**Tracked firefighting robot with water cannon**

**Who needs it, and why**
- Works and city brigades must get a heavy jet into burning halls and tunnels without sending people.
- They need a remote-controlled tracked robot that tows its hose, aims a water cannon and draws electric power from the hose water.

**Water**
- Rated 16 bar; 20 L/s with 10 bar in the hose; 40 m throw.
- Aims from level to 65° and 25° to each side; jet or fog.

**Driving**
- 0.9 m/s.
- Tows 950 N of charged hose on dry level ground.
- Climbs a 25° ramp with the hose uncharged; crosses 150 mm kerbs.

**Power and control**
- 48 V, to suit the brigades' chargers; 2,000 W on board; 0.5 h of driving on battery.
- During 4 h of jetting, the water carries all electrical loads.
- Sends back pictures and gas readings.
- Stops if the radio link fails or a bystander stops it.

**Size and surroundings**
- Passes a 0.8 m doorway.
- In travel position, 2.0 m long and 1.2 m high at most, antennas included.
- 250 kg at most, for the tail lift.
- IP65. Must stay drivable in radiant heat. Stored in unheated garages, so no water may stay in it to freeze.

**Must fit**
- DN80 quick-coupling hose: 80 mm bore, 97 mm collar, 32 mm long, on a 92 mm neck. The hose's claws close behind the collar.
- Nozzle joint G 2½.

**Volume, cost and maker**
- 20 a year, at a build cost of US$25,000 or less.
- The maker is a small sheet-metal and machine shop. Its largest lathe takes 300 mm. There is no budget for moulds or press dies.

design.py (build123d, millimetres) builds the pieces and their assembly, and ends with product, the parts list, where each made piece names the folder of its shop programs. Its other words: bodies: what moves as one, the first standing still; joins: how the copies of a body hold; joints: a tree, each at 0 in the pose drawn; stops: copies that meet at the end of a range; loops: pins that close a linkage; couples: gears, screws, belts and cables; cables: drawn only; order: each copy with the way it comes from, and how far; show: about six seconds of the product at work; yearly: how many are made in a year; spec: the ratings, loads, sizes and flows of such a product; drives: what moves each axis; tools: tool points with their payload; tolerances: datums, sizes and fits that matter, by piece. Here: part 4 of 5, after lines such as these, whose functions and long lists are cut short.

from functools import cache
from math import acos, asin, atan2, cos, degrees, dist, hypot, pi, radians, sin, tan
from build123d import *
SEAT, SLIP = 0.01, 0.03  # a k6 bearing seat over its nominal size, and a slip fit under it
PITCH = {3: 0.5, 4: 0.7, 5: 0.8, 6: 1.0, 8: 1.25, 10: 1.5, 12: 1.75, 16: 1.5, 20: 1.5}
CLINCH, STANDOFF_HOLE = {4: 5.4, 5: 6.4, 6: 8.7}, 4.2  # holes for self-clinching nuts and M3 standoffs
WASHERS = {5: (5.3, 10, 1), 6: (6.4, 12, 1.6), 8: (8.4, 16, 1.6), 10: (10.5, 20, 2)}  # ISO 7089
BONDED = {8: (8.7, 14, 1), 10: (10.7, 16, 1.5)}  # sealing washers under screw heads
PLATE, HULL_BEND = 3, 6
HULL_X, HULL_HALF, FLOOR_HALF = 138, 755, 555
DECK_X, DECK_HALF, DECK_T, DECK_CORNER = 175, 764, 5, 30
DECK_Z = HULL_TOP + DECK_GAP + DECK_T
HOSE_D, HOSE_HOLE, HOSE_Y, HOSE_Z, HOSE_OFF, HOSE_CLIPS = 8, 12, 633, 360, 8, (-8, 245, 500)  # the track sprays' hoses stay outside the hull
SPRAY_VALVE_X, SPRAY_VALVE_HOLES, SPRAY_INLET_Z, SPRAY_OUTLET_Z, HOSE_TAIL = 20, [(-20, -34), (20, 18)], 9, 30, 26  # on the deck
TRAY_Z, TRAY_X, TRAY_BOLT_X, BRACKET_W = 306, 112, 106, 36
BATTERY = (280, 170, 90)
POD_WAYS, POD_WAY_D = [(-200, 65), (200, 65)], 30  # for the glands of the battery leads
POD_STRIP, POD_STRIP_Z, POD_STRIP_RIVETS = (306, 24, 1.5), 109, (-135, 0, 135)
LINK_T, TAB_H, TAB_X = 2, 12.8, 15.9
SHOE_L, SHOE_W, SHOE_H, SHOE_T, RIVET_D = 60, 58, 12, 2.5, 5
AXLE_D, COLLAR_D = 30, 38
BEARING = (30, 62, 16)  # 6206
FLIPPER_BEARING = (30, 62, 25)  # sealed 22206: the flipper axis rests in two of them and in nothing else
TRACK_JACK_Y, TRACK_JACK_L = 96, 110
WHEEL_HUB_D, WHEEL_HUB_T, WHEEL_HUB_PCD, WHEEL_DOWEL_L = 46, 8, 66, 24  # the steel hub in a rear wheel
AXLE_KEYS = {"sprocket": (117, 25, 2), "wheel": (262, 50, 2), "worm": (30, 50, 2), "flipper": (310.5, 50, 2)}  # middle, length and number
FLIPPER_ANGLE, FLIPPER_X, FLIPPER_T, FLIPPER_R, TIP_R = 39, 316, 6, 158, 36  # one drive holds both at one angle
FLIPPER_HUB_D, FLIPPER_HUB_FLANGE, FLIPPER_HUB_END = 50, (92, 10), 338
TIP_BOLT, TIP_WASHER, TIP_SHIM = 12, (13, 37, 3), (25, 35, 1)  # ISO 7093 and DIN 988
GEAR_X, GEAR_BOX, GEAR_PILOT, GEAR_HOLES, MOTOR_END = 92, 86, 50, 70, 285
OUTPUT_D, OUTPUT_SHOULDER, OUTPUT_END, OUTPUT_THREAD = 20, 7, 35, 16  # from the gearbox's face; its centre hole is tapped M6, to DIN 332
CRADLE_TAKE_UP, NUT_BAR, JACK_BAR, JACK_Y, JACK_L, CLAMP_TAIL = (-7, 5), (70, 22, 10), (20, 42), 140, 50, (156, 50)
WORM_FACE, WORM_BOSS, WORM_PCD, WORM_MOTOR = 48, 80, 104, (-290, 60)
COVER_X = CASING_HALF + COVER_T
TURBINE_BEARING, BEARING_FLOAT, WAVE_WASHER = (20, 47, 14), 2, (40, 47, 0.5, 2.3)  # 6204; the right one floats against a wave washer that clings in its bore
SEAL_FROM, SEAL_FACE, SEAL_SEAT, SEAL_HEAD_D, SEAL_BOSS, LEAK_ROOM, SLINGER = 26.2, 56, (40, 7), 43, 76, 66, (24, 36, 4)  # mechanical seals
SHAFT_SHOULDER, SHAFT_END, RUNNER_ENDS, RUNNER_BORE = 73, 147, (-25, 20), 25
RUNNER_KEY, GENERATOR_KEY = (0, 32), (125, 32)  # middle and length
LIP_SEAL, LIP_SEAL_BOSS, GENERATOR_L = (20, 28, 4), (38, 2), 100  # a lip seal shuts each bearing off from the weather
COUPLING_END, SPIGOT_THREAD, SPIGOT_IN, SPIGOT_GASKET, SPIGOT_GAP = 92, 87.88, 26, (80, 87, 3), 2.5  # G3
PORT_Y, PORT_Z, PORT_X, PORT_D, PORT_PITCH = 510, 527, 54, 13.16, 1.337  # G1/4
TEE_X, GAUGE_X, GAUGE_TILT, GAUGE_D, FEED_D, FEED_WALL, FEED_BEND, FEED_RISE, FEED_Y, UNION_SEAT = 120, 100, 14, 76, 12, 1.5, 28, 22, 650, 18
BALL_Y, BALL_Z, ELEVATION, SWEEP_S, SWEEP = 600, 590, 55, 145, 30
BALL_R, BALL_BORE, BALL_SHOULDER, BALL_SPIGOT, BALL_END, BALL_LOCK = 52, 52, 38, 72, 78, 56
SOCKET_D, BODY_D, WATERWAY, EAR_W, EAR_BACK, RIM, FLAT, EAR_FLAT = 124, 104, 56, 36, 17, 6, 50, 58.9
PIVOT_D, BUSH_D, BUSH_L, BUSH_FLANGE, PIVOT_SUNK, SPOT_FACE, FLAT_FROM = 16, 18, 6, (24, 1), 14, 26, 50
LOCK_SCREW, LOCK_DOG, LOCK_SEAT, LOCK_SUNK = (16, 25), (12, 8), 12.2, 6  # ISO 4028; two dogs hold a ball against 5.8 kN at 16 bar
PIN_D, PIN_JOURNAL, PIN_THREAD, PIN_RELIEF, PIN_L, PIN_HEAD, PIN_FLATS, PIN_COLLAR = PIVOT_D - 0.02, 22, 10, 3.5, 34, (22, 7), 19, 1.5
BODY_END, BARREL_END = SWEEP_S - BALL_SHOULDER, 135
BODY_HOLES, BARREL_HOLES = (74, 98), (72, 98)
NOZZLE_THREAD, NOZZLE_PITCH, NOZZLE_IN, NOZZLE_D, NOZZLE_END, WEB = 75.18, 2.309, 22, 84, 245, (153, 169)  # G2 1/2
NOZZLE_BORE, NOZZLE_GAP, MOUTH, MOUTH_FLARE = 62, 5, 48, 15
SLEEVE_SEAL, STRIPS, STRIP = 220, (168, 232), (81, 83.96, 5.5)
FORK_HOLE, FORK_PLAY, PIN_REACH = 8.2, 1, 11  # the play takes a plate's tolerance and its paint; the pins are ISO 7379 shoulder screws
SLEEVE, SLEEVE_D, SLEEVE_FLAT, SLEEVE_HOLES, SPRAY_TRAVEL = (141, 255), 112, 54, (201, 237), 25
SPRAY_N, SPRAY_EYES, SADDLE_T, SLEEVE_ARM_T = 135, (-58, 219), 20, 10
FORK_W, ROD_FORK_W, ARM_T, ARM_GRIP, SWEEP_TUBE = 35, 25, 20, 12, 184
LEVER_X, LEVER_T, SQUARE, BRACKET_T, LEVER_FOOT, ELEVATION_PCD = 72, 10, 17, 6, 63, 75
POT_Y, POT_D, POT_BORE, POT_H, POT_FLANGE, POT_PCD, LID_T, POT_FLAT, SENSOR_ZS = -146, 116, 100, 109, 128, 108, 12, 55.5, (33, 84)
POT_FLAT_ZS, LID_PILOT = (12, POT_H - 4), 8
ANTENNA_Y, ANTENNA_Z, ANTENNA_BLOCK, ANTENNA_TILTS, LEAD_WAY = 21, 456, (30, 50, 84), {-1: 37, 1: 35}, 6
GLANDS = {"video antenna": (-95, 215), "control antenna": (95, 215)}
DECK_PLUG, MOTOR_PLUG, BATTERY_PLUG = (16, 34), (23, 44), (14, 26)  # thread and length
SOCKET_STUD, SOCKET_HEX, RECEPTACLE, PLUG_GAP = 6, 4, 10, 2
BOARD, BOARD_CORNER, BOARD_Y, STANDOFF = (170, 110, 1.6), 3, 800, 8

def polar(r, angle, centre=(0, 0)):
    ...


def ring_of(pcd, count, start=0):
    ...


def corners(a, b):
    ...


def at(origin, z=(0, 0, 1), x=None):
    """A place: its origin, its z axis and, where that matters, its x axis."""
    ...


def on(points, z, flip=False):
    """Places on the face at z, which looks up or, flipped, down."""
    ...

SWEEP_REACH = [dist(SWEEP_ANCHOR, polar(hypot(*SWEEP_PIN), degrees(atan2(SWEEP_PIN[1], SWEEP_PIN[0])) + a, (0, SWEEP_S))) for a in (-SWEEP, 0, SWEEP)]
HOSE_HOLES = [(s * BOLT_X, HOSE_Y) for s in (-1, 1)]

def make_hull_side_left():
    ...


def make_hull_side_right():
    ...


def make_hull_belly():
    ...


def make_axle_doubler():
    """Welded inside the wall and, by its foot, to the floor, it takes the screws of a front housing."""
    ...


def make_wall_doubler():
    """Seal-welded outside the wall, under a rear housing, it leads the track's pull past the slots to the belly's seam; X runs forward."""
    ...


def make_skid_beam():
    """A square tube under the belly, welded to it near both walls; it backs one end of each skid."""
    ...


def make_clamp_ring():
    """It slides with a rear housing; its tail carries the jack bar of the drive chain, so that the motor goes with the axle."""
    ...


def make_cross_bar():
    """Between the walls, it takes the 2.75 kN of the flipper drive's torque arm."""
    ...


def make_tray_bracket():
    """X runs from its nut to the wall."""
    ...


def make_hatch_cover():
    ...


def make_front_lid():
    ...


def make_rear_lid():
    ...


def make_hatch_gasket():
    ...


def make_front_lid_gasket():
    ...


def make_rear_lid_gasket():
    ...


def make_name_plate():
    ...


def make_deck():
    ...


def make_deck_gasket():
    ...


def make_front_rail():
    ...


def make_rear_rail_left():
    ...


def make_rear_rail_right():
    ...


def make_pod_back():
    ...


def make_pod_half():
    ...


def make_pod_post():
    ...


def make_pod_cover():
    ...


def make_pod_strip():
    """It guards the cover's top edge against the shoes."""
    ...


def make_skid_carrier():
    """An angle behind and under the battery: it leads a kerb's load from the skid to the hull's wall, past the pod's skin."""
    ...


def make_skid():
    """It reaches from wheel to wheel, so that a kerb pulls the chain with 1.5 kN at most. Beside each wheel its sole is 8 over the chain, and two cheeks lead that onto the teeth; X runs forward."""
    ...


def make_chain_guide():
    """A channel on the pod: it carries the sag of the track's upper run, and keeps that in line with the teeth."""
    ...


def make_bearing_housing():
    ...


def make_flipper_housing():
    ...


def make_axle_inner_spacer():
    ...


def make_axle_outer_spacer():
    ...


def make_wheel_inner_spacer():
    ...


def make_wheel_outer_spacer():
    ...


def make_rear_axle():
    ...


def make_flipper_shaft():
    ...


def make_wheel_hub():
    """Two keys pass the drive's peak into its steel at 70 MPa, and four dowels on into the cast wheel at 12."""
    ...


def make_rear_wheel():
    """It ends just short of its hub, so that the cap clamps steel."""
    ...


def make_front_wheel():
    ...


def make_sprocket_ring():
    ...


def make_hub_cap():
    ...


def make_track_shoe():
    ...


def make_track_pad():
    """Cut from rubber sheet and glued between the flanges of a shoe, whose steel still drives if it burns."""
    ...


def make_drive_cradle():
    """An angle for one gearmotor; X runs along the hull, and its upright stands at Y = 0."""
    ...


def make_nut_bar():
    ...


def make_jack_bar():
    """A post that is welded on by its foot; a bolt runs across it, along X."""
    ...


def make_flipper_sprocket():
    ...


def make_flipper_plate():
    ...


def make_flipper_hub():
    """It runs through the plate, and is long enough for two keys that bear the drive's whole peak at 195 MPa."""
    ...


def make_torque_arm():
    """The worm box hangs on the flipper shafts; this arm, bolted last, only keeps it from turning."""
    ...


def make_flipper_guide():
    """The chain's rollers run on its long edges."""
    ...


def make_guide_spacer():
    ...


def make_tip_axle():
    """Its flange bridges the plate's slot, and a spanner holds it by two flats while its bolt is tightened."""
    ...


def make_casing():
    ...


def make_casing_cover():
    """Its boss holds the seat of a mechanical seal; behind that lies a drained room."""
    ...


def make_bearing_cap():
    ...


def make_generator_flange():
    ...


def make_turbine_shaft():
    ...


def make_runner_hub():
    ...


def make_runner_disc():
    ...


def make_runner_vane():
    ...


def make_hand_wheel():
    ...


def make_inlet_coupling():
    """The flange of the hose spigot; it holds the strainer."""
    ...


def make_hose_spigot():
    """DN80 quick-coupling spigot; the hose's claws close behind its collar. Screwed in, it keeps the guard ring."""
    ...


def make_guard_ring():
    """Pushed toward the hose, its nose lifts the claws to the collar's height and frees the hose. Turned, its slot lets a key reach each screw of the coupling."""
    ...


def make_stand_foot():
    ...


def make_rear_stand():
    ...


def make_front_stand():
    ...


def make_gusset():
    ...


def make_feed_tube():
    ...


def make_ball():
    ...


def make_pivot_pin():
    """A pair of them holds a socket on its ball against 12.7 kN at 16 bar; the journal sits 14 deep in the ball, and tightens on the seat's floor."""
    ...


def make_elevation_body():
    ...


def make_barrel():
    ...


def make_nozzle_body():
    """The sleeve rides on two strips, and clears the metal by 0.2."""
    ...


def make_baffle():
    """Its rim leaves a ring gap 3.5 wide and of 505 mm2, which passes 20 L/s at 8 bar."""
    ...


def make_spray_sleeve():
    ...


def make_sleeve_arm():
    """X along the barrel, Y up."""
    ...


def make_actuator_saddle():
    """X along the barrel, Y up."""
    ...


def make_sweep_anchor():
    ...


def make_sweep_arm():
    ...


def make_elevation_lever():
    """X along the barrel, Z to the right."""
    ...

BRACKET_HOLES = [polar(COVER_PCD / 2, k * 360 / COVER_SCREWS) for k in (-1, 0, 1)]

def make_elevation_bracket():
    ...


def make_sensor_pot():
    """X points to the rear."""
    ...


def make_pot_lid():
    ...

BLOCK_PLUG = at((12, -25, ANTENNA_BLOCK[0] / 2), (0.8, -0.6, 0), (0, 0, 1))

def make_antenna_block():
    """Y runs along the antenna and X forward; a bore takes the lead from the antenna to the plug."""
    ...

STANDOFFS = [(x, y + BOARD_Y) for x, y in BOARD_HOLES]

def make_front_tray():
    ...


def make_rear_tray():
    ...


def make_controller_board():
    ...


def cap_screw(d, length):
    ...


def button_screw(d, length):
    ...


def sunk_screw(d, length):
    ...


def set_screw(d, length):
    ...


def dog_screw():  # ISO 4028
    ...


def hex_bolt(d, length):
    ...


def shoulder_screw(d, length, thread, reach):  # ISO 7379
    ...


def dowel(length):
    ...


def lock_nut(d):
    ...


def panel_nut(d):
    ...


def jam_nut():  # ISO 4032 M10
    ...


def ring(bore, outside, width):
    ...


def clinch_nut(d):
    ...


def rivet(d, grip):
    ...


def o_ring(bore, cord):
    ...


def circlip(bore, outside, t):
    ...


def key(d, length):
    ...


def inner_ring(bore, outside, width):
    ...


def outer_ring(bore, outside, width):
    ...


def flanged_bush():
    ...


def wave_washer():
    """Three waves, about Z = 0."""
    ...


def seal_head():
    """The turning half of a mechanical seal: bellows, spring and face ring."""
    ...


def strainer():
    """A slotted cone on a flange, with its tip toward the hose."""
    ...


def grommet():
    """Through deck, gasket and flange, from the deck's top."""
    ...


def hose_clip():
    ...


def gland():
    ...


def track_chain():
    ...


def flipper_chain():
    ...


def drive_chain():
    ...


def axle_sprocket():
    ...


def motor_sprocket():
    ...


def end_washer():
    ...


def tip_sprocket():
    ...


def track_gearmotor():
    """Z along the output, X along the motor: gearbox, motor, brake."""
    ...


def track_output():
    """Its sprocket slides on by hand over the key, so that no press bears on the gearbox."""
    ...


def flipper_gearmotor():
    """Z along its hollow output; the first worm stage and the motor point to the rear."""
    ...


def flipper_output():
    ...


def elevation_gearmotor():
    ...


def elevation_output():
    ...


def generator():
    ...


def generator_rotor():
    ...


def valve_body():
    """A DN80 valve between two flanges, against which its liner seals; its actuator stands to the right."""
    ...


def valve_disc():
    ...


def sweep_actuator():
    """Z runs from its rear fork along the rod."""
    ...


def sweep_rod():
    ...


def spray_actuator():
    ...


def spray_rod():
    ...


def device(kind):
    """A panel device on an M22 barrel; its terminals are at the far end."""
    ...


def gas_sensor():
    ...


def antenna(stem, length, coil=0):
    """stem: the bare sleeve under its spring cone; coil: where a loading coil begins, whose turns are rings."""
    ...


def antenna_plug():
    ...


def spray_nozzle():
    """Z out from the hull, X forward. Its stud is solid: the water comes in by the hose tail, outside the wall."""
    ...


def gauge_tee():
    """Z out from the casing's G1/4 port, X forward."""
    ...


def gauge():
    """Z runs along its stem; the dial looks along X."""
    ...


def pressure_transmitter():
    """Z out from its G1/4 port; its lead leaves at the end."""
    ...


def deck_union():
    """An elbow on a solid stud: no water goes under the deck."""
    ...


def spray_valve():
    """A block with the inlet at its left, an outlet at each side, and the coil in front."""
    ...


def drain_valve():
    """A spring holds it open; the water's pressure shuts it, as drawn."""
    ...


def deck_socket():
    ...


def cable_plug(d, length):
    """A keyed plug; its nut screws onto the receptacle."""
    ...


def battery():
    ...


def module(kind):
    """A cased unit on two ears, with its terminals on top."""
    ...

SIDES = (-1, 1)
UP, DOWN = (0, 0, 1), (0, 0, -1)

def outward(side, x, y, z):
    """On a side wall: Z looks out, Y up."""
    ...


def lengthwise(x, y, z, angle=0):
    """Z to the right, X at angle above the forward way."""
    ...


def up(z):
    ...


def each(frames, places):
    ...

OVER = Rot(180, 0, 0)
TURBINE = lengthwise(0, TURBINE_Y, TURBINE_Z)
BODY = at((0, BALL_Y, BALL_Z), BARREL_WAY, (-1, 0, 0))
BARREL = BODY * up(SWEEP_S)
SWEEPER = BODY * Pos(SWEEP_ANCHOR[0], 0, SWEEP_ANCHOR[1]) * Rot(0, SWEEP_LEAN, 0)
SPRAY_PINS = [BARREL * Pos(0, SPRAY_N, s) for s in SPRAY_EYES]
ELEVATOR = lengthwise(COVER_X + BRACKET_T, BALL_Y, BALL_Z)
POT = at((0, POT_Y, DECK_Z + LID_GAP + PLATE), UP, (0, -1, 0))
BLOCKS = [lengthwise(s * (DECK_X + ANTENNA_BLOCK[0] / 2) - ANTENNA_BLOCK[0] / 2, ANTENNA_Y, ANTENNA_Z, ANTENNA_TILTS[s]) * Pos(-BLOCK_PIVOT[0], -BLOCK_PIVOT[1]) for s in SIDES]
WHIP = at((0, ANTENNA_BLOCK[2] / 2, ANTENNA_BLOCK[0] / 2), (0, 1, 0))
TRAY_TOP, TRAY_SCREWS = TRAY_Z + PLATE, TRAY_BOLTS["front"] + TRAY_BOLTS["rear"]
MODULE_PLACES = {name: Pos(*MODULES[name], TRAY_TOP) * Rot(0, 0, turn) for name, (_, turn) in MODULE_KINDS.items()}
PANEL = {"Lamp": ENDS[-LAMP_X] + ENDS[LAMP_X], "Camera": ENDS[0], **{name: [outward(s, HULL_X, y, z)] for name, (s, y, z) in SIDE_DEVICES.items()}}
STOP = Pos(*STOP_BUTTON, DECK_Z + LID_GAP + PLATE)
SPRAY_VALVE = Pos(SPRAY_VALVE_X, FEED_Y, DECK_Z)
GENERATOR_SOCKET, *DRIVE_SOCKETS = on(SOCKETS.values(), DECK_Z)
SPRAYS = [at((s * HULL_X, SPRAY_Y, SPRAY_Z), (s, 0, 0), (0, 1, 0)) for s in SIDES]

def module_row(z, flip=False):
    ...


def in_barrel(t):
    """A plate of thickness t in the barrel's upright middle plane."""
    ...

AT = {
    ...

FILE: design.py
    "Elevation lever": [lengthwise(0, BALL_Y, BALL_Z, ELEVATION)], "Lever screw": each([lengthwise(0, BALL_Y, BALL_Z, ELEVATION)], on([(s, 0) for s in BODY_HOLES], LEVER_X)),
    "Elevation bracket": [TURBINE * up(COVER_X)], "Bracket screw": each([TURBINE], on(BRACKET_HOLES, COVER_X + BRACKET_T)),
    "Elevation gearmotor": [ELEVATOR], "Elevation gearmotor output": [ELEVATOR * Rot(0, 0, ELEVATION)], "Elevation motor screw": each([ELEVATOR], on(ring_of(ELEVATION_PCD, 4, 45), -BRACKET_T, True)),
    "Sweep anchor": [BODY * at((0, -ARM_T / 2, 0), (0, 1, 0), (0, 0, 1))], "Sweep arm": [BARREL * at((0, -ARM_T / 2, 0), (0, 1, 0), (0, 0, 1))],
    "Arm screw": [f * at((FLAT + ARM_GRIP, 0, s), (1, 0, 0)) for f, holes in ((BODY, BODY_HOLES), (BARREL, BARREL_HOLES)) for s in holes],
    "Sweep actuator": [SWEEPER], "Sweep actuator rod": [SWEEPER * up(SWEEP_REACH[1])],
    "Sweep pin": [SWEEPER * at((0, FORK_W / 2, z), (0, 1, 0)) for z in (0, SWEEP_REACH[1])],
    "Sweep pin nut": [SWEEPER * at((0, -FORK_W / 2, z), (0, -1, 0)) for z in (0, SWEEP_REACH[1])],
    "Actuator saddle": [in_barrel(SADDLE_T)], "Saddle screw": [BARREL * at((0, FLAT + 52, s), (0, 1, 0)) for s in BARREL_HOLES],
    "Sleeve arm": [in_barrel(SLEEVE_ARM_T)], "Sleeve arm screw": [BARREL * at((0, SLEEVE_FLAT + 10, s), (0, 1, 0)) for s in SLEEVE_HOLES],
    "Spray actuator": SPRAY_PINS[:1], "Spray actuator rod": SPRAY_PINS[1:],
    "Saddle bolt": [SPRAY_PINS[0] * at((FORK_W / 2, 0, 0), (1, 0, 0))], "Rod bolt": [SPRAY_PINS[1] * at((ROD_FORK_W / 2, 0, 0), (1, 0, 0))],
    "Fork nut": [p * at((-w / 2, 0, 0), (-1, 0, 0)) for p, w in zip(SPRAY_PINS, (FORK_W, ROD_FORK_W))],
    # Deck fittings and electrics
    "Sensor pot": [POT], "Pot O-ring": [POT * up(1)], "Pot screw": each([POT], on(ring_of(POT_PCD, 4, 45), -PLATE, True)),
    "Pot lid": [POT * up(POT_H)], "Pot lid O-ring": [POT * up(POT_H - LID_PILOT + 3.75)], "Lid screw": each([POT], on(ring_of(POT_PCD, 4, 45), POT_H + LID_T)),
    "Gas sensor": [POT * at((POT_FLAT, 0, z), (1, 0, 0)) for z in SENSOR_ZS], "Deck gland": on(GLANDS.values(), DECK_Z),
    "Deck socket": DRIVE_SOCKETS, "Deck plug": each(DRIVE_SOCKETS, [up(SOCKET_HEX + PLUG_GAP)]), "Generator socket": [GENERATOR_SOCKET], "Generator plug": [GENERATOR_SOCKET * up(SOCKET_HEX + PLUG_GAP)],
    "Spray valve": [SPRAY_VALVE], "Spray valve screw": each([SPRAY_VALVE], on(SPRAY_VALVE_HOLES, 3)), "Hose grommet": on(HOSE_HOLES, DECK_Z),
    "Hose clip": [outward(s, HULL_X, y, HOSE_Z) for s in SIDES for y in HOSE_CLIPS], "Stop button": [STOP], "Stop button nut": [STOP * up(-PLATE) * OVER],
    "Antenna block": BLOCKS, "Antenna bolt": [at((s * (DECK_X - PLATE), ANTENNA_Y, ANTENNA_Z), (-s, 0, 0)) for s in SIDES], "Antenna plug": each(BLOCKS, [BLOCK_PLUG]),
    "Video antenna": [BLOCKS[0] * WHIP], "Control antenna": [BLOCKS[1] * WHIP],
    **PANEL, "Panel nut": [p * up(-PLATE) * OVER for places in PANEL.values() for p in places], "Spray nozzle": SPRAYS, "Spray nozzle nut": each(SPRAYS, [up(-PLATE) * OVER]),
    "Front tray": [up(TRAY_Z)], "Rear tray": [up(TRAY_Z)], "Tray screw": on(TRAY_SCREWS, TRAY_TOP),
    **{name: [place] for name, place in MODULE_PLACES.items()}, "Module screw": module_row(2), "Module nut": module_row(-PLATE, True),
    "Standoff": on(STANDOFFS, TRAY_Z), "Controller board": [Pos(0, BOARD_Y, TRAY_Z + STANDOFF)], "Board screw": on(STANDOFFS, TRAY_Z + STANDOFF + BOARD[2]),
}

if __name__ == "__main__":
    assembly = Compound(children=[
        *[place * make_hull_belly() for place in AT["Hull belly"]],  # Hull belly
        *[place * make_hull_side_left() for place in AT["Hull side left"]],  # Hull side left
        *[place * make_hull_side_right() for place in AT["Hull side right"]],  # Hull side right
        *[place * make_axle_doubler() for place in AT["Axle doubler"]],  # Axle doubler
        *[place * make_wall_doubler() for place in AT["Wall doubler"]],  # Wall doubler
        *[place * make_skid_beam() for place in AT["Skid beam"]],  # Skid beam
        *[place * make_jack_bar() for place in AT["Jack bar"]],  # Jack bar
        *[place * make_jack_bar() for place in AT["Track jack post"]],  # Track jack post
        *[place * make_jack_bar() for place in AT["Torque post"]],  # Torque post
        *[place * make_cross_bar() for place in AT["Cross bar"]],  # Cross bar
        *[place * make_tray_bracket() for place in AT["Tray bracket"]],  # Tray bracket
        *[place * clinch_nut(6) for place in AT["Clinch nut"]],  # Clinch nut
        *[place * clinch_nut(6) for place in AT["Lip nut"]],  # Lip nut
        *[place * clinch_nut(5) for place in AT["Hatch nut"]],  # Hatch nut
        *[place * clinch_nut(5) for place in AT["Bracket nut"]],  # Bracket nut
        *[place * make_hatch_gasket() for place in AT["Hatch gasket"]],  # Hatch gasket
        *[place * make_hatch_cover() for place in AT["Hatch cover"]],  # Hatch cover
        *[place * make_name_plate() for place in AT["Name plate"]],  # Name plate
        *[place * make_front_lid_gasket() for place in AT["Front lid gasket"]],  # Front lid gasket
        *[place * make_front_lid() for place in AT["Front lid"]],  # Front lid
        *[place * make_rear_lid_gasket() for place in AT["Rear lid gasket"]],  # Rear lid gasket
        *[place * make_rear_lid() for place in AT["Rear lid"]],  # Rear lid
        *[place * ring(*WASHERS[5]) for place in AT["Hatch washer"]],  # Hatch washer
        *[place * button_screw(5, 10) for place in AT["Hatch screw"]],  # Hatch screw
        *[place * make_deck_gasket() for place in AT["Deck gasket"]],  # Deck gasket
        *[place * ring(*WASHERS[6]) for place in AT["Deck washer"]],  # Deck washer
        *[place * ring(*WASHERS[8]) for place in AT["Foot washer"]],  # Foot washer
        *[place * make_deck() for place in AT["Deck"]],  # Deck
        *[place * button_screw(6, 16) for place in AT["Deck screw"]],  # Deck screw
        *[place * make_front_rail() for place in AT["Front rail"]],  # Front rail
        *[place * make_rear_rail_left() for place in AT["Rear rail left"]],  # Rear rail left
        *[place * make_rear_rail_right() for place in AT["Rear rail right"]],  # Rear rail right
        *[place * button_screw(6, 20) for place in AT["Rail screw"]],  # Rail screw
        *[place * make_pod_back() for place in AT["Pod back"]],  # Pod back
        *[place * make_pod_half() for place in AT["Pod half"]],  # Pod half
        *[place * make_pod_post() for place in AT["Pod post"]],  # Pod post
        *[place * make_skid_carrier() for place in AT["Skid carrier"]],  # Skid carrier
        *[place * clinch_nut(4) for place in AT["Skid nut"]],  # Skid nut
        *[place * make_skid() for place in AT["Skid"]],  # Skid
        *[place * sunk_screw(4, 20) for place in AT["Skid screw"]],  # Skid screw
        *[place * ring(*WASHERS[8]) for place in AT["Skid washer"]],  # Skid washer
        *[place * cap_screw(8, 30) for place in AT["Skid bolt"]],  # Skid bolt
        *[place * lock_nut(8) for place in AT["Beam nut"]],  # Beam nut
        *[place * battery() for place in AT["Battery"]],  # Battery
        *[place * cap_screw(6, 20) for place in AT["Battery screw"]],  # Battery screw
        *[place * cap_screw(6, 10) for place in AT["Pod mount screw"]],  # Pod mount screw
        *[place * cable_plug(*BATTERY_PLUG) for place in AT["Battery plug"]],  # Battery plug
        *[place * gland() for place in AT["Pod gland"]],  # Pod gland
        *[place * panel_nut(16) for place in AT["Gland nut"]],  # Gland nut
        *[place * make_pod_cover() for place in AT["Pod cover"]],  # Pod cover
        *[place * make_pod_strip() for place in AT["Pod strip"]],  # Pod strip
        *[place * rivet(RIVET_D, POD_STRIP[2] + PLATE) for place in AT["Strip rivet"]],  # Strip rivet
        *[place * button_screw(6, 12) for place in AT["Pod screw"]],  # Pod screw
        *[place * make_chain_guide() for place in AT["Chain guide"]],  # Chain guide
        *[place * sunk_screw(4, 12) for place in AT["Guide screw"]],  # Guide screw
        *[place * clinch_nut(4) for place in AT["Guide nut"]],  # Guide nut
        *[place * make_bearing_housing() for place in AT["Bearing housing"]],  # Bearing housing
        *[place * make_flipper_housing() for place in AT["Flipper housing"]],  # Flipper housing
        *[place * make_clamp_ring() for place in AT["Clamp ring"]],  # Clamp ring
        *[place * o_ring(146, 3) for place in AT["Housing O-ring"]],  # Housing O-ring
        *[place * ring(*BONDED[10]) for place in AT["Housing washer"]],  # Housing washer
        *[place * cap_screw(10, 30) for place in AT["Housing screw"]],  # Housing screw
        *[place * hex_bolt(10, TRACK_JACK_L) for place in AT["Track jack bolt"]],  # Track jack bolt
        *[place * jam_nut() for place in AT["Track jack nut"]],  # Track jack nut
        *[place * outer_ring(*BEARING) for place in AT["Axle bearing outer"]],  # Axle bearing outer
        *[place * inner_ring(*BEARING) for place in AT["Axle bearing inner"]],  # Axle bearing inner
        *[place * make_axle_outer_spacer() for place in AT["Axle outer spacer"]],  # Axle outer spacer
        *[place * make_axle_inner_spacer() for place in AT["Axle inner spacer"]],  # Axle inner spacer
        *[place * outer_ring(*FLIPPER_BEARING) for place in AT["Flipper bearing outer"]],  # Flipper bearing outer
        *[place * inner_ring(*FLIPPER_BEARING) for place in AT["Flipper bearing inner"]],  # Flipper bearing inner
        *[place * circlip(54, 65, 2) for place in AT["Housing circlip"]],  # Housing circlip
        *[place * ring(COLLAR_D, BEARING[1], 7) for place in AT["Axle seal"]],  # Axle seal
        *[place * make_rear_axle() for place in AT["Rear axle"]],  # Rear axle
        *[place * make_flipper_shaft() for place in AT["Flipper shaft"]],  # Flipper shaft
        *[place * circlip(28.6, 37, 1.5) for place in AT["Shaft circlip"]],  # Shaft circlip
        *[place * key(AXLE_D, AXLE_KEYS["sprocket"][1]) for place in AT["Short key"]],  # Short key
        *[place * key(AXLE_D, AXLE_KEYS["wheel"][1]) for place in AT["Long key"]],  # Long key
        *[place * key(AXLE_D, AXLE_KEYS["flipper"][1]) for place in AT["Flipper key"]],  # Flipper key
        *[place * axle_sprocket() for place in AT["Axle sprocket"]],  # Axle sprocket
        *[place * make_hub_cap() for place in AT["Sprocket cap"]],  # Sprocket cap
        *[place * hex_bolt(10, 25) for place in AT["Sprocket bolt"]],  # Sprocket bolt
        *[place * make_hub_cap() for place in AT["Hub cap"]],  # Hub cap
        *[place * hex_bolt(10, 25) for place in AT["Hub bolt"]],  # Hub bolt
        *[place * make_rear_wheel() for place in AT["Rear wheel"]],  # Rear wheel
        *[place * make_wheel_hub() for place in AT["Wheel hub"]],  # Wheel hub
        *[place * sunk_screw(6, 20) for place in AT["Wheel screw"]],  # Wheel screw
        *[place * dowel(WHEEL_DOWEL_L) for place in AT["Wheel dowel"]],  # Wheel dowel
        *[place * make_front_wheel() for place in AT["Front wheel"]],  # Front wheel
        *[place * make_sprocket_ring() for place in AT["Sprocket ring"]],  # Sprocket ring
        *[place * cap_screw(5, 16) for place in AT["Ring screw"]],  # Ring screw
        *[place * outer_ring(*BEARING) for place in AT["Wheel bearing outer"]],  # Wheel bearing outer
        *[place * inner_ring(*BEARING) for place in AT["Wheel bearing inner"]],  # Wheel bearing inner
        *[place * make_wheel_outer_spacer() for place in AT["Wheel outer spacer"]],  # Wheel outer spacer
        *[place * make_wheel_inner_spacer() for place in AT["Wheel inner spacer"]],  # Wheel inner spacer
        *[place * track_chain() for place in AT["Track chain"]],  # Track chain
        *[place * make_track_shoe() for place in AT["Track shoe"]],  # Track shoe
        *[place * make_track_pad() for place in AT["Track pad"]],  # Track pad
        *[place * rivet(RIVET_D, SHOE_T + LINK_T) for place in AT["Shoe rivet"]],  # Shoe rivet
        *[place * make_drive_cradle() for place in AT["Drive cradle"]],  # Drive cradle
        *[place * make_nut_bar() for place in AT["Nut bar"]],  # Nut bar
        *[place * ring(*BONDED[8]) for place in AT["Floor washer"]],  # Floor washer
        *[place * cap_screw(8, 20) for place in AT["Cradle screw"]],  # Cradle screw
        *[place * hex_bolt(10, JACK_L) for place in AT["Jack bolt"]],  # Jack bolt
        *[place * jam_nut() for place in AT["Jack nut"]],  # Jack nut
        *[place * track_gearmotor() for place in AT["Track gearmotor"]],  # Track gearmotor
        *[place * track_output() for place in AT["Track gearmotor output"]],  # Track gearmotor output
        *[place * motor_sprocket() for place in AT["Motor sprocket"]],  # Motor sprocket
        *[place * end_washer() for place in AT["End washer"]],  # End washer
        *[place * sunk_screw(6, 16) for place in AT["End screw"]],  # End screw
        *[place * cap_screw(6, 16) for place in AT["Gearmotor screw"]],  # Gearmotor screw
        *[place * drive_chain() for place in AT["Drive chain"]],  # Drive chain
        *[place * flipper_gearmotor() for place in AT["Flipper gearmotor"]],  # Flipper gearmotor
        *[place * flipper_output() for place in AT["Flipper gearmotor output"]],  # Flipper gearmotor output
        *[place * cap_screw(8, 20) for place in AT["Worm box screw"]],  # Worm box screw
        *[place * make_torque_arm() for place in AT["Torque arm"]],  # Torque arm
        *[place * ring(*WASHERS[10]) for place in AT["Torque washer"]],  # Torque washer
        *[place * hex_bolt(10, 25) for place in AT["Torque bolt"]],  # Torque bolt
        *[place * cable_plug(*MOTOR_PLUG) for place in AT["Motor plug"]],  # Motor plug
        *[place * make_flipper_sprocket() for place in AT["Flipper sprocket"]],  # Flipper sprocket
        *[place * sunk_screw(6, 20) for place in AT["Flipper sprocket screw"]],  # Flipper sprocket screw
        *[place * make_flipper_hub() for place in AT["Flipper hub"]],  # Flipper hub
        *[place * make_flipper_plate() for place in AT["Flipper plate"]],  # Flipper plate
        *[place * sunk_screw(6, 16) for place in AT["Flipper screw"]],  # Flipper screw
        *[place * dowel(FLIPPER_HUB_FLANGE[1] + FLIPPER_T) for place in AT["Flipper dowel"]],  # Flipper dowel
        *[place * make_flipper_guide() for place in AT["Flipper guide"]],  # Flipper guide
        *[place * make_guide_spacer() for place in AT["Guide spacer"]],  # Guide spacer
        *[place * sunk_screw(6, 40) for place in AT["Spacer screw"]],  # Spacer screw
        *[place * make_tip_axle() for place in AT["Tip axle"]],  # Tip axle
        *[place * tip_sprocket() for place in AT["Tip sprocket"]],  # Tip sprocket
        *[place * ring(*TIP_SHIM) for place in AT["Tip shim"]],  # Tip shim
        *[place * circlip(23.9, 31, 1.2) for place in AT["Tip circlip"]],  # Tip circlip
        *[place * ring(*TIP_WASHER) for place in AT["Tip washer"]],  # Tip washer
        *[place * hex_bolt(TIP_BOLT, 25) for place in AT["Tip bolt"]],  # Tip bolt
        *[place * flipper_chain() for place in AT["Flipper chain"]],  # Flipper chain
        *[place * make_stand_foot() for place in AT["Stand foot"]],  # Stand foot
        *[place * make_rear_stand() for place in AT["Rear stand"]],  # Rear stand
        *[place * make_front_stand() for place in AT["Front stand"]],  # Front stand
        *[place * make_gusset() for place in AT["Gusset"]],  # Gusset
        *[place * hex_bolt(8, 25) for place in AT["Foot bolt"]],  # Foot bolt
        *[place * lock_nut(8) for place in AT["Foot nut"]],  # Foot nut
        *[place * make_casing() for place in AT["Casing"]],  # Casing
        *[place * cap_screw(8, 20) for place in AT["Stand screw"]],  # Stand screw
        *[place * make_casing_cover() for place in AT["Casing cover"]],  # Casing cover
        *[place * o_ring(224, 2.5) for place in AT["Cover O-ring"]],  # Cover O-ring
        *[place * button_screw(8, 25) for place in AT["Cover screw"]],  # Cover screw
        *[place * make_bearing_cap() for place in AT["Bearing cap"]],  # Bearing cap
        *[place * make_generator_flange() for place in AT["Generator flange"]],  # Generator flange
        *[place * sunk_screw(6, 20) for place in AT["Cap screw"]],  # Cap screw
        *[place * outer_ring(*TURBINE_BEARING) for place in AT["Turbine bearing outer"]],  # Turbine bearing outer
        *[place * inner_ring(*TURBINE_BEARING) for place in AT["Turbine bearing inner"]],  # Turbine bearing inner
        *[place * ring(LIP_SEAL[0] - SLIP, *LIP_SEAL[1:]) for place in AT["Cap seal"]],  # Cap seal
        *[place * ring(RUNNER_BORE + 2, *SEAL_SEAT) for place in AT["Turbine seal"]],  # Turbine seal
        *[place * seal_head() for place in AT["Turbine seal head"]],  # Turbine seal head
        *[place * ring(*SLINGER) for place in AT["Slinger"]],  # Slinger
        *[place * wave_washer() for place in AT["Wave washer"]],  # Wave washer
        *[place * drain_valve() for place in AT["Drain valve"]],  # Drain valve
        *[place * make_turbine_shaft() for place in AT["Turbine shaft"]],  # Turbine shaft
        *[place * key(RUNNER_BORE, RUNNER_KEY[1]) for place in AT["Runner key"]],  # Runner key
        *[place * key(20, GENERATOR_KEY[1]) for place in AT["Generator key"]],  # Generator key
        *[place * circlip(23.9, 31, 1.2) for place in AT["Runner circlip"]],  # Runner circlip
        *[place * make_runner_hub() for place in AT["Runner hub"]],  # Runner hub
        *[place * make_runner_disc() for place in AT["Runner disc"]],  # Runner disc
        *[place * make_runner_vane() for place in AT["Runner vane"]],  # Runner vane
        *[place * make_hand_wheel() for place in AT["Hand wheel"]],  # Hand wheel
        *[place * set_screw(6, 8) for place in AT["Hand wheel screw"]],  # Hand wheel screw
        *[place * generator() for place in AT["Generator"]],  # Generator
        *[place * generator_rotor() for place in AT["Generator rotor"]],  # Generator rotor
        *[place * cap_screw(6, 16) for place in AT["Generator screw"]],  # Generator screw
        *[place * valve_body() for place in AT["Inlet valve"]],  # Inlet valve
        *[place * valve_disc() for place in AT["Inlet valve disc"]],  # Inlet valve disc
        *[place * make_inlet_coupling() for place in AT["Inlet coupling"]],  # Inlet coupling
        *[place * cap_screw(6, 75) for place in AT["Coupling screw"]],  # Coupling screw
        *[place * strainer() for place in AT["Strainer"]],  # Strainer
        *[place * circlip(76, 88.5, 3) for place in AT["Strainer circlip"]],  # Strainer circlip
        *[place * make_guard_ring() for place in AT["Guard ring"]],  # Guard ring
        *[place * make_hose_spigot() for place in AT["Hose spigot"]],  # Hose spigot
        *[place * ring(*SPIGOT_GASKET) for place in AT["Spigot gasket"]],  # Spigot gasket
        *[place * gauge_tee() for place in AT["Gauge tee"]],  # Gauge tee
        *[place * gauge() for place in AT["Gauge"]],  # Gauge
        *[place * pressure_transmitter() for place in AT["Pressure transmitter"]],  # Pressure transmitter
        *[place * make_feed_tube() for place in AT["Feed tube"]],  # Feed tube
        *[place * deck_union() for place in AT["Deck union"]],  # Deck union
        *[place * make_ball() for place in AT["Ball"]],  # Ball
        *[place * o_ring(62, 3.5) for place in AT["Ball O-ring"]],  # Ball O-ring
        *[place * dog_screw() for place in AT["Ball lock screw"]],  # Ball lock screw
        *[place * make_pivot_pin() for place in AT["Pivot pin"]],  # Pivot pin
        *[place * flanged_bush() for place in AT["Pivot bush"]],  # Pivot bush
        *[place * o_ring(100, 5) for place in AT["Socket O-ring"]],  # Socket O-ring
        *[place * make_elevation_body() for place in AT["Elevation body"]],  # Elevation body
        *[place * make_barrel() for place in AT["Barrel"]],  # Barrel
        *[place * ring(NOZZLE_BORE, 72, 6) for place in AT["Nozzle gasket"]],  # Nozzle gasket
        *[place * make_nozzle_body() for place in AT["Nozzle body"]],  # Nozzle body
        *[place * make_baffle() for place in AT["Baffle"]],  # Baffle
        *[place * cap_screw(10, 80) for place in AT["Baffle screw"]],  # Baffle screw
        *[place * o_ring(78, 3.5) for place in AT["Sleeve O-ring"]],  # Sleeve O-ring
        *[place * ring(*STRIP) for place in AT["Sleeve strip"]],  # Sleeve strip
        *[place * make_spray_sleeve() for place in AT["Spray sleeve"]],  # Spray sleeve
        *[place * make_elevation_lever() for place in AT["Elevation lever"]],  # Elevation lever
        *[place * cap_screw(6, 30) for place in AT["Lever screw"]],  # Lever screw
        *[place * make_elevation_bracket() for place in AT["Elevation bracket"]],  # Elevation bracket
        *[place * button_screw(8, 30) for place in AT["Bracket screw"]],  # Bracket screw
        *[place * elevation_gearmotor() for place in AT["Elevation gearmotor"]],  # Elevation gearmotor

        *[place * elevation_output() for place in AT["Elevation gearmotor output"]],  # Elevation gearmotor output
        *[place * sunk_screw(6, 16) for place in AT["Elevation motor screw"]],  # Elevation motor screw
        *[place * make_sweep_anchor() for place in AT["Sweep anchor"]],  # Sweep anchor
        *[place * make_sweep_arm() for place in AT["Sweep arm"]],  # Sweep arm
        *[place * button_screw(6, 20) for place in AT["Arm screw"]],  # Arm screw
        *[place * sweep_actuator() for place in AT["Sweep actuator"]],  # Sweep actuator
        *[place * sweep_rod() for place in AT["Sweep actuator rod"]],  # Sweep actuator rod
        *[place * shoulder_screw(8, FORK_W, 6, PIN_REACH) for place in AT["Sweep pin"]],  # Sweep pin
        *[place * lock_nut(6) for place in AT["Sweep pin nut"]],  # Sweep pin nut
        *[place * make_actuator_saddle() for place in AT["Actuator saddle"]],  # Actuator saddle
        *[place * cap_screw(6, 60) for place in AT["Saddle screw"]],  # Saddle screw
        *[place * make_sleeve_arm() for place in AT["Sleeve arm"]],  # Sleeve arm
        *[place * cap_screw(5, 16) for place in AT["Sleeve arm screw"]],  # Sleeve arm screw
        *[place * spray_actuator() for place in AT["Spray actuator"]],  # Spray actuator
        *[place * spray_rod() for place in AT["Spray actuator rod"]],  # Spray actuator rod
        *[place * shoulder_screw(8, FORK_W, 6, PIN_REACH) for place in AT["Saddle bolt"]],  # Saddle bolt
        *[place * shoulder_screw(8, ROD_FORK_W, 6, PIN_REACH) for place in AT["Rod bolt"]],  # Rod bolt
        *[place * lock_nut(6) for place in AT["Fork nut"]],  # Fork nut
        *[place * make_sensor_pot() for place in AT["Sensor pot"]],  # Sensor pot
        *[place * o_ring(120, 2.5) for place in AT["Pot O-ring"]],  # Pot O-ring
        *[place * cap_screw(4, 12) for place in AT["Pot screw"]],  # Pot screw
        *[place * make_pot_lid() for place in AT["Pot lid"]],  # Pot lid
        *[place * o_ring(96, 2.5) for place in AT["Pot lid O-ring"]],  # Pot lid O-ring
        *[place * sunk_screw(4, 20) for place in AT["Lid screw"]],  # Lid screw
        *[place * gas_sensor() for place in AT["Gas sensor"]],  # Gas sensor
        *[place * gland() for place in AT["Deck gland"]],  # Deck gland
        *[place * deck_socket() for place in AT["Deck socket"]],  # Deck socket
        *[place * cable_plug(*DECK_PLUG) for place in AT["Deck plug"]],  # Deck plug
        *[place * deck_socket() for place in AT["Generator socket"]],  # Generator socket
        *[place * cable_plug(*DECK_PLUG) for place in AT["Generator plug"]],  # Generator plug
        *[place * make_antenna_block() for place in AT["Antenna block"]],  # Antenna block
        *[place * cap_screw(8, 20) for place in AT["Antenna bolt"]],  # Antenna bolt
        *[place * antenna_plug() for place in AT["Antenna plug"]],  # Antenna plug
        *[place * antenna(12, 660) for place in AT["Video antenna"]],  # Video antenna
        *[place * antenna(52, 648, 285) for place in AT["Control antenna"]],  # Control antenna
        *[place * device("lamp") for place in AT["Lamp"]],  # Lamp
        *[place * device("camera") for place in AT["Camera"]],  # Camera
        *[place * device("meter") for place in AT["Battery meter"]],  # Battery meter
        *[place * device("button") for place in AT["Start button"]],  # Start button
        *[place * device("isolator") for place in AT["Isolator"]],  # Isolator
        *[place * device("breather") for place in AT["Breather"]],  # Breather
        *[place * device("socket") for place in AT["Charging socket"]],  # Charging socket
        *[place * device("stop") for place in AT["Stop button"]],  # Stop button
        *[place * panel_nut(22) for place in AT["Panel nut"]],  # Panel nut
        *[place * panel_nut(22) for place in AT["Stop button nut"]],  # Stop button nut
        *[place * spray_nozzle() for place in AT["Spray nozzle"]],  # Spray nozzle
        *[place * panel_nut(10) for place in AT["Spray nozzle nut"]],  # Spray nozzle nut
        *[place * grommet() for place in AT["Hose grommet"]],  # Hose grommet
        *[place * hose_clip() for place in AT["Hose clip"]],  # Hose clip
        *[place * make_front_tray() for place in AT["Front tray"]],  # Front tray
        *[place * make_rear_tray() for place in AT["Rear tray"]],  # Rear tray
        *[place * cap_screw(5, 10) for place in AT["Tray screw"]],  # Tray screw
        *[place * module("driver") for place in AT["Left driver"]],  # Left driver
        *[place * module("driver") for place in AT["Right driver"]],  # Right driver
        *[place * module("driver") for place in AT["Flipper driver"]],  # Flipper driver
        *[place * module("regulator") for place in AT["Charge regulator"]],  # Charge regulator
        *[place * module("converter") for place in AT["Converter"]],  # Converter
        *[place * module("radio") for place in AT["Radio"]],  # Radio
        *[place * module("radio") for place in AT["Video sender"]],  # Video sender
        *[place * module("contactor") for place in AT["Contactor"]],  # Contactor
        *[place * module("fuse") for place in AT["Fuse box"]],  # Fuse box
        *[place * module("holder") for place in AT["Control fuse"]],  # Control fuse
        *[place * module("bus") for place in AT["Bus bar"]],  # Bus bar
        *[place * spray_valve() for place in AT["Spray valve"]],  # Spray valve
        *[place * cap_screw(4, 8) for place in AT["Spray valve screw"]],  # Spray valve screw
        *[place * cap_screw(4, 8) for place in AT["Module screw"]],  # Module screw
        *[place * clinch_nut(4) for place in AT["Module nut"]],  # Module nut
        *[place * ring(3, STANDOFF_HOLE, STANDOFF) for place in AT["Standoff"]],  # Standoff
        *[place * make_controller_board() for place in AT["Controller board"]],  # Controller board
        *[place * cap_screw(3, 6) for place in AT["Board screw"]],  # Board screw
    ])


# ---------------------------------------------------------------- Product

STEEL, HULL_STEEL, SHAFT_STEEL, STAINLESS, PIN_STEEL = "mild steel S235", "structural steel S355", "alloy steel 42CrMo4", "stainless steel 304", "stainless steel 420"
ACETAL, EPDM, FOAM = "acetal (POM)", "rubber EPDM", "foam"  # the foam is closed-cell EPDM sponge
ALLOY, SHEET_ALLOY, CAST_ALLOY = "aluminium 6061-T6", "aluminium 5052-H32", "aluminium A356"  # the foundry heat-treats the castings to T6, which their routes leave out
RED, BRIGHT, ANODISED, DARK, BLACK_RUBBER = "#b8101f paint", "stainless steel", "aluminium", "dark grey paint", "black rubber"
TRACK_MOTOR = "brushless gear motor 48 V 750 W, right-angle 25:1, 120 rpm, 51 N m, with Hall sensors and spring brake"
FLIPPER_MOTOR = "brushless double worm gear motor 48 V 300 W, 1200:1, 2.5 rpm, 365 N m, self-locking, shaft-mounted, hollow output 30 with two keyways, with absolute encoder"
ELEVATION_MOTOR = "worm gear motor 24 V 40 W, 1500:1, 1.7 rpm, 60 N m, self-locking, IP67, with position sensor"
SWEEP_MOTOR = "linear actuator 24 V 30 W, 800 N, stroke 100, self-locking, IP67, with forks and potentiometer"
SPRAY_MOTOR = "linear actuator 24 V 15 W, 500 N, stroke 25, self-locking, IP67, with limit switches and potentiometer"
GENERATOR = "permanent-magnet generator 48 V 800 W at 750 rpm, IP65, hollow shaft 20"
VALVE = "flange-clamped butterfly valve DN80 PN16 with six through holes, EPDM liner with face beads, with modulating quarter-turn actuator 24 V 15 W and hand override"
SHAFT_SEAL = "balanced mechanical seal 25x40, silicon carbide on carbon, EPDM, 25 bar"


def made(folder, material, finish, **more):
    return {"folder": folder, "material": material, "finish": finish, **more}


def bought(name):
    return {"bought": name, "material": STAINLESS, "finish": BRIGHT}


def hard_nut(d):
    """A self-clinching nut of hardened stainless steel, for sheet to HRB 90: S355 has 85 at most, annealed 304 about 80."""
    return {"bought": f"CLINCH M{d}", "material": PIN_STEEL, "finish": BRIGHT}


def seal(name):
    return {"bought": name, "material": EPDM, "finish": BLACK_RUBBER}


def unit(name, grams, finish=BRIGHT, **more):
    return {"bought": name, "grams": grams, "finish": finish, **more}


def clip(name, grams):
    return unit(name, grams, material="stainless spring steel 301", flexible=True)


def thread(male, d, start, end, pitch=None):
    return {"male": male, "d": d, "pitch": pitch or PITCH[d], "from": start, "to": end}


def fork_pin(length, grams):
    return unit(f"shoulder screw ISO 7379 8x{length} M6", grams, material=STAINLESS, threads=[thread(True, 6, (0, 0, -length), (0, 0, -length - PIN_REACH))])


def panel(name, grams, finish):
    return unit(name, grams, finish, threads=[thread(True, 22, (0, 0, 0), (0, 0, -14), 1)])


def receptacle(plug_size, root, way):
    return thread(True, plug_size[0], root, tuple(p + RECEPTACLE * v for p, v in zip(root, way)), 1)


def mating(name, grams, plug_size):
    return unit(name, grams, "black plastic", threads=[thread(False, plug_size[0], (0, 0, 0), (0, 0, RECEPTACLE - PLUG_GAP + 1), 1)])


def socket_unit(name):
    return unit(name, 20, threads=[thread(True, 16, (0, 0, 0), (0, 0, -SOCKET_STUD)), receptacle(DECK_PLUG, (0, 0, SOCKET_HEX), UP)])


PIECES = {
    "Hull belly": made("hull_belly", HULL_STEEL, RED),
    "Hull side left": made("hull_side_left", HULL_STEEL, RED),
    "Hull side right": made("hull_side_right", HULL_STEEL, RED),
    "Axle doubler": made("axle_doubler", HULL_STEEL, RED),
    "Wall doubler": made("wall_doubler", HULL_STEEL, RED),
    "Skid beam": made("skid_beam", HULL_STEEL, RED),
    "Jack bar": made("jack_bar", HULL_STEEL, RED),
    "Track jack post": made("jack_bar", HULL_STEEL, RED),
    "Torque post": made("jack_bar", HULL_STEEL, RED),
    "Cross bar": made("cross_bar", HULL_STEEL, RED),
    "Tray bracket": made("tray_bracket", HULL_STEEL, RED),
    "Clinch nut": hard_nut(6),
    "Lip nut": hard_nut(6),
    "Hatch nut": hard_nut(5),
    "Bracket nut": hard_nut(5),
    "Hatch gasket": made("hatch_gasket", FOAM, BLACK_RUBBER),
    "Hatch cover": made("hatch_cover", SHEET_ALLOY, RED),
    "Name plate": made("name_plate", STAINLESS, BRIGHT),
    "Front lid gasket": made("front_lid_gasket", FOAM, BLACK_RUBBER),
    "Front lid": made("front_lid", SHEET_ALLOY, RED),
    "Rear lid gasket": made("rear_lid_gasket", FOAM, BLACK_RUBBER),
    "Rear lid": made("rear_lid", SHEET_ALLOY, RED),
    "Hatch washer": bought("ISO7089 M5"),
    "Hatch screw": bought("ISO7380 M5x10"),
    "Deck gasket": made("deck_gasket", FOAM, BLACK_RUBBER),
    "Deck washer": bought("ISO7089 M6"),
    "Foot washer": bought("ISO7089 M8"),
    "Deck": made("deck", SHEET_ALLOY, RED),
    "Deck screw": bought("ISO7380 M6x16"),
    "Front rail": made("front_rail", SHEET_ALLOY, RED),
    "Rear rail left": made("rear_rail_left", SHEET_ALLOY, RED),
    "Rear rail right": made("rear_rail_right", SHEET_ALLOY, RED),
    "Rail screw": bought("ISO7380 M6x20"),
    "Pod back": made("pod_back", STAINLESS, BRIGHT),
    "Pod half": made("pod_half", STAINLESS, BRIGHT),
    "Pod post": made("pod_post", STAINLESS, BRIGHT),
    "Skid carrier": made("skid_carrier", SHEET_ALLOY, "aluminium"),
    "Skid nut": bought("CLINCH M4"),
    "Skid": made("skid", ACETAL, "black plastic"),
    "Skid screw": bought("ISO10642 M4x20"),
    "Skid washer": bought("ISO7089 M8"),
    "Skid bolt": bought("ISO4762 M8x30"),
    "Beam nut": bought("ISO7040 M8"),
    "Battery": unit("LiFePO4 battery pack 25.6 V 20 Ah, 100 A peak, IP67, with protection board and thermistor", 5200, "blue plastic",
                    threads=[receptacle(BATTERY_PLUG, (s * BATTERY[0] / 2, POD_WAYS[0][1], BATTERY[2] / 2), (s, 0, 0)) for s in SIDES]),
    "Battery screw": bought("ISO4762 M6x20"),
    "Pod mount screw": bought("ISO4762 M6x10"),
    "Battery plug": mating("keyed single-pole battery plug 120 A, IP67", 30, BATTERY_PLUG),
    "Pod gland": bought("GLAND M16"),
    "Gland nut": unit("gland lock nut M16x1.5", 4, threads=[thread(False, 16, (0, 0, 0), (0, 0, 4))]),
    "Pod cover": made("pod_cover", SHEET_ALLOY, RED),
    "Pod strip": made("pod_strip", STAINLESS, BRIGHT),
    "Strip rivet": bought("RIVET 5x4.5"),
    "Pod screw": bought("ISO7380 M6x12"),
    "Chain guide": made("chain_guide", ACETAL, "black plastic"),
    "Guide screw": bought("ISO10642 M4x12"),
    "Guide nut": hard_nut(4),
    "Bearing housing": made("bearing_housing", ALLOY, RED),
    "Flipper housing": made("flipper_housing", ALLOY, RED),
    "Clamp ring": made("clamp_ring", HULL_STEEL, RED),
    "Housing O-ring": seal("ORING 146x3"),
    "Housing washer": unit("bonded sealing washer 10.7x16x1.5", 1),
    "Housing screw": bought("ISO4762 M10x30"),
    "Track jack bolt": bought("ISO4017 M10x110"),
    "Track jack nut": bought("ISO4032 M10"),
    "Axle bearing outer": unit("ball bearing 6206-2RS 30x62x16", 140),
    "Axle bearing inner": unit("ball bearing 6206-2RS 30x62x16", 60),
    "Axle outer spacer": made("axle_outer_spacer", ALLOY, "aluminium"),
    "Axle inner spacer": made("axle_inner_spacer", STAINLESS, BRIGHT),
    "Flipper bearing outer": unit("sealed spherical roller bearing 22206-2RS 30x62x25", 240),
    "Flipper bearing inner": unit("sealed spherical roller bearing 22206-2RS 30x62x25", 100),
    "Housing circlip": clip("DIN 472 circlip 62x2", 10),
    "Axle seal": unit("double-lip shaft seal 38x62x7 NBR", 20, BLACK_RUBBER, material="rubber NBR"),
    "Rear axle": made("rear_axle", SHAFT_STEEL, "chrome"),
    "Flipper shaft": made("flipper_shaft", SHAFT_STEEL, "chrome"),
    "Shaft circlip": clip("DIN 471 circlip 30x1.5", 4),
    "Short key": unit("parallel key DIN 6885 A 8x7x25, hardened", 10, material=SHAFT_STEEL),
    "Long key": unit("parallel key DIN 6885 A 8x7x50, hardened", 21, material=SHAFT_STEEL),
    "Flipper key": unit("parallel key DIN 6885 A 8x7x50, hardened", 21, material=SHAFT_STEEL),
    "Axle sprocket": unit("chain sprocket 08B-1, 30 teeth, bore 30 with two keyways", 750),
    "Sprocket cap": made("hub_cap", STAINLESS, BRIGHT),
    "Sprocket bolt": bought("ISO4017 M10x25"),
    "Hub cap": made("hub_cap", STAINLESS, BRIGHT),
    "Hub bolt": bought("ISO4017 M10x25"),
    "Rear wheel": made("rear_wheel", CAST_ALLOY, RED),
    "Wheel hub": made("wheel_hub", SHAFT_STEEL, "zinc steel"),
    "Wheel screw": bought("ISO10642 M6x20"),
    "Wheel dowel": bought("ISO2338 8x24"),
    "Front wheel": made("front_wheel", CAST_ALLOY, RED),
    "Sprocket ring": made("sprocket_ring", STAINLESS, BRIGHT),
    "Ring screw": bought("ISO4762 M5x16"),
    "Wheel bearing outer": unit("ball bearing 6206-2RS 30x62x16", 140),
    "Wheel bearing inner": unit("ball bearing 6206-2RS 30x62x16", 60),
    "Wheel outer spacer": made("wheel_outer_spacer", ALLOY, "aluminium"),
    "Wheel inner spacer": made("wheel_inner_spacer", STAINLESS, BRIGHT),
    "Track chain": unit("zinc-flake coated steel roller chain C2050 with K1 tabs, 90 links, working load 4.3 kN", 3300, "zinc steel", material=SHAFT_STEEL),
    "Track shoe": made("track_shoe", STAINLESS, BRIGHT),
    "Track pad": made("track_pad", EPDM, BLACK_RUBBER),
    "Shoe rivet": bought("RIVET 5x4.5"),
    "Drive cradle": made("drive_cradle", STEEL, "zinc steel"),
    "Nut bar": made("nut_bar", STEEL, "zinc steel"),
    "Floor washer": unit("bonded sealing washer 8.7x14x1", 1),
    "Cradle screw": bought("ISO4762 M8x20"),
    "Jack bolt": bought("ISO4017 M10x50"),
    "Jack nut": bought("ISO4032 M10"),
    "Track gearmotor": unit(TRACK_MOTOR, 6900, "black paint", threads=[thread(False, 6, (x, y, 0), (x, y, -13)) for x, y in corners(GEAR_HOLES, GEAR_HOLES)] + [receptacle(MOTOR_PLUG, (MOTOR_END, 0, -GEAR_BOX / 2), (1, 0, 0))]),
    "Track gearmotor output": unit(TRACK_MOTOR, 300, threads=[thread(False, 6, (0, 0, OUTPUT_END), (0, 0, OUTPUT_END - OUTPUT_THREAD))]),
    "Motor sprocket": unit("chain sprocket 08B-1, 15 teeth, bore 20 with keyway", 280),
    "End washer": unit("countersunk shaft-end washer 32x4 for M6", 23, material=STAINLESS),
    "End screw": bought("ISO10642 M6x16"),
    "Gearmotor screw": bought("ISO4762 M6x16"),
    "Drive chain": unit("roller chain 08B-1, 58 links", 510),
    "Flipper gearmotor": unit(FLIPPER_MOTOR, 9200, "grey paint", threads=[thread(False, 8, (x, y, WORM_FACE), (x, y, WORM_FACE - 16)) for x, y in ring_of(WORM_PCD, 6, 30)] + [receptacle(MOTOR_PLUG, (*WORM_MOTOR, 0), (-1, 0, 0))]),
    "Flipper gearmotor output": unit(FLIPPER_MOTOR, 800),
    "Worm box screw": bought("ISO4762 M8x20"),
    "Torque arm": made("torque_arm", HULL_STEEL, "zinc steel"),
    "Torque washer": bought("ISO7089 M10"),
    "Torque bolt": bought("ISO4017 M10x25"),
    "Motor plug": mating("keyed hybrid motor plug 40 A, IP67", 70, MOTOR_PLUG),
    "Flipper sprocket": made("flipper_sprocket", ALLOY, RED),
    "Flipper sprocket screw": bought("ISO10642 M6x20"),
    "Flipper hub": made("flipper_hub", SHAFT_STEEL, "zinc steel"),
    "Flipper plate": made("flipper_plate", ALLOY, ANODISED),
    "Flipper screw": bought("ISO10642 M6x16"),
    "Flipper dowel": bought("ISO2338 8x16"),
    "Flipper guide": made("flipper_guide", ALLOY, ANODISED),
    "Guide spacer": made("guide_spacer", ALLOY, ANODISED),
    "Spacer screw": bought("ISO10642 M6x40"),
    "Tip axle": made("tip_axle", STAINLESS, BRIGHT),
    "Tip sprocket": unit("idler sprocket 10B-1, 15 teeth, with bronze bush, bore 25", 320, material=STAINLESS),
    "Tip shim": unit("shim ring DIN 988 25x35x1", 4, material=STAINLESS),
    "Tip circlip": clip("DIN 471 circlip 25x1.2", 2),
    "Tip washer": unit("large washer ISO 7093 13x37x3", 22, material=STAINLESS),
    "Tip bolt": bought("ISO4017 M12x25"),
    "Flipper chain": unit("stainless roller chain 10B-1, 104 links", 1550, material=STAINLESS),
    "Stand foot": made("stand_foot", HULL_STEEL, RED),
    "Rear stand": made("rear_stand", HULL_STEEL, RED),
    "Front stand": made("front_stand", HULL_STEEL, RED),
    "Gusset": made("gusset", HULL_STEEL, RED),
    "Foot bolt": bought("ISO4017 M8x25"),
    "Foot nut": bought("ISO7040 M8"),
    "Casing": made("casing", CAST_ALLOY, RED),
    "Stand screw": bought("ISO4762 M8x20"),
    "Casing cover": made("casing_cover", ALLOY, RED),
    "Cover O-ring": seal("ORING 224x2.5"),
    "Cover screw": bought("ISO7380 M8x25"),
    "Bearing cap": made("bearing_cap", ALLOY, ANODISED),
    "Generator flange": made("generator_flange", ALLOY, ANODISED),
    "Cap screw": bought("ISO10642 M6x20"),
    "Turbine bearing outer": unit("stainless ball bearing 6204-2RS 20x47x14, greased for life", 75, material=PIN_STEEL),
    "Turbine bearing inner": unit("stainless ball bearing 6204-2RS 20x47x14, greased for life", 31, material=PIN_STEEL),
    "Cap seal": unit("shaft seal 20x28x4 NBR", 3, BLACK_RUBBER, material="rubber NBR"),
    "Turbine seal": unit(f"stationary seat of a {SHAFT_SEAL}", 20),
    "Turbine seal head": unit(f"head of a {SHAFT_SEAL}", 90),
    "Slinger": unit("slinger ring 24x36x4 EPDM", 3, BLACK_RUBBER, material=EPDM),
    "Wave washer": clip("wave spring washer 40x47x0.5 for 6204, overlap type, free height 3.5", 2),
    "Drain valve": unit("automatic drain valve G1/4, 25 bar, opens under 0.3 bar", 40, material=STAINLESS, threads=[thread(True, PORT_D, (0, 0, 0), (0, 0, -11), PORT_PITCH)]),
    "Turbine shaft": made("turbine_shaft", STAINLESS, BRIGHT),
    "Runner key": unit("parallel key DIN 6885 A 8x7x32", 13, material=STAINLESS),
    "Generator key": unit("parallel key DIN 6885 A 6x6x32", 9, material=STAINLESS),
    "Runner circlip": clip("DIN 471 circlip 25x1.2", 2),
    "Runner hub": made("runner_hub", STAINLESS, BRIGHT),
    "Runner disc": made("runner_disc", STAINLESS, BRIGHT),
    "Runner vane": made("runner_vane", STAINLESS, BRIGHT),
    "Hand wheel": made("hand_wheel", ALLOY, ANODISED),
    "Hand wheel screw": bought("ISO4026 M6x8"),
    "Generator": unit(GENERATOR, 4200, "black paint"),
    "Generator rotor": unit(GENERATOR, 1900),
    "Generator screw": bought("ISO4762 M6x16"),
    "Inlet valve": unit(VALVE, 2200, RED),
    "Inlet valve disc": unit(VALVE, 400, material=STAINLESS),
    "Inlet coupling": made("inlet_coupling", ALLOY, ANODISED, threads=[thread(False, SPIGOT_THREAD, (0, 0, COUPLING_END), (0, 0, COUPLING_END - SPIGOT_IN), NOZZLE_PITCH)]),
    "Coupling screw": bought("ISO4762 M6x75"),
    "Strainer": unit("slotted cone strainer DN80, slots 2.5", 120, material=STAINLESS),
    "Strainer circlip": clip("DIN 472 circlip 85x3", 25),
    "Guard ring": made("guard_ring", ALLOY, ANODISED),
    "Hose spigot": made("hose_spigot", ALLOY, ANODISED, threads=[thread(True, SPIGOT_THREAD, (0, 0, COUPLING_END - 5), (0, 0, COUPLING_END - SPIGOT_IN), NOZZLE_PITCH)]),
    "Spigot gasket": unit("flat gasket G3, EPDM, 87x80x3", 3, BLACK_RUBBER, material=EPDM),
    "Gauge tee": unit("brass tee G1/4 with gauge branch and 12 mm compression end", 190, "brass", material="brass CW617N", threads=[thread(True, PORT_D, (0, 0, 0), (0, 0, -11), PORT_PITCH), thread(False, PORT_D, (*polar(22, GAUGE_TILT), GAUGE_X - PORT_X), (*polar(11, GAUGE_TILT), GAUGE_X - PORT_X), PORT_PITCH)]),
    "Gauge": unit("pressure gauge 0-25 bar, G1/4", 230, threads=[thread(True, PORT_D, (0, 0, 22), (0, 0, 12), PORT_PITCH)]),
    "Pressure transmitter": unit("pressure transmitter 0-25 bar, 5 V ratiometric, G1/4, IP67", 70, material=STAINLESS, threads=[thread(True, PORT_D, (0, 0, 0), (0, 0, -11), PORT_PITCH)]),
    "Feed tube": made("feed_tube", STAINLESS, BRIGHT),
    "Deck union": unit("elbow union on a solid stud M16x1.5, 12 mm compression to hose end", 75, material=STAINLESS, threads=[thread(True, 16, (0, 0, 0), (0, 0, -7))]),
    "Ball": made("ball", ALLOY, ANODISED, threads=[thread(False, PIN_THREAD, *[(s * (BALL_R - PIVOT_SUNK - z), 0, 0) for z in (0, PIN_L - PIN_JOURNAL)]) for s in SIDES]),
    "Ball O-ring": seal("ORING 62x3.5"),
    "Ball lock screw": unit("set screw with dog point ISO 4028 M16x1.5x25", 27, material=STAINLESS, threads=[thread(True, LOCK_SCREW[0], (0, 0, 0), (0, 0, LOCK_DOG[1] - LOCK_SCREW[1]))]),
    "Pivot pin": made("pivot_pin", PIN_STEEL, BRIGHT, threads=[thread(True, PIN_THREAD, (0, 0, -PIN_JOURNAL - PIN_RELIEF), (0, 0, -PIN_L))]),
    "Pivot bush": unit("flanged bronze bush with PTFE lining 16x18x7", 4, "bronze", material="phosphor bronze"),
    "Socket O-ring": seal("ORING 100x5"),
    "Elevation body": made("elevation_body", ALLOY, RED),
    "Barrel": made("barrel", ALLOY, RED, threads=[thread(False, NOZZLE_THREAD, (0, 0, BARREL_END), (0, 0, BARREL_END - NOZZLE_IN), NOZZLE_PITCH)]),
    "Nozzle gasket": unit("hose coupling gasket 2 1/2 inch, EPDM, 72x62x6", 7, BLACK_RUBBER, material=EPDM),
    "Nozzle body": made("nozzle_body", ALLOY, ANODISED, threads=[thread(True, NOZZLE_THREAD, (0, 0, BARREL_END - 5), (0, 0, BARREL_END - NOZZLE_IN), NOZZLE_PITCH)]),
    "Baffle": made("baffle", ALLOY, ANODISED),
    "Baffle screw": bought("ISO4762 M10x80"),
    "Sleeve O-ring": seal("ORING 78x3.5"),
    "Sleeve strip": unit("PTFE guide strip 5.5 x 1.5, cut to length", 4, "brown plastic", material="PTFE", flexible=True),
    "Spray sleeve": made("spray_sleeve", ALLOY, ANODISED),
    "Elevation lever": made("elevation_lever", ALLOY, ANODISED),
    "Lever screw": bought("ISO4762 M6x30"),
    "Elevation bracket": made("elevation_bracket", ALLOY, RED),
    "Bracket screw": bought("ISO7380 M8x30"),
    "Elevation gearmotor": unit(ELEVATION_MOTOR, 2500, DARK, threads=[thread(False, 6, (x, y, 0), (x, y, 12)) for x, y in ring_of(ELEVATION_PCD, 4, 45)]),
    "Elevation gearmotor output": unit(ELEVATION_MOTOR, 200),
    "Elevation motor screw": bought("ISO10642 M6x16"),
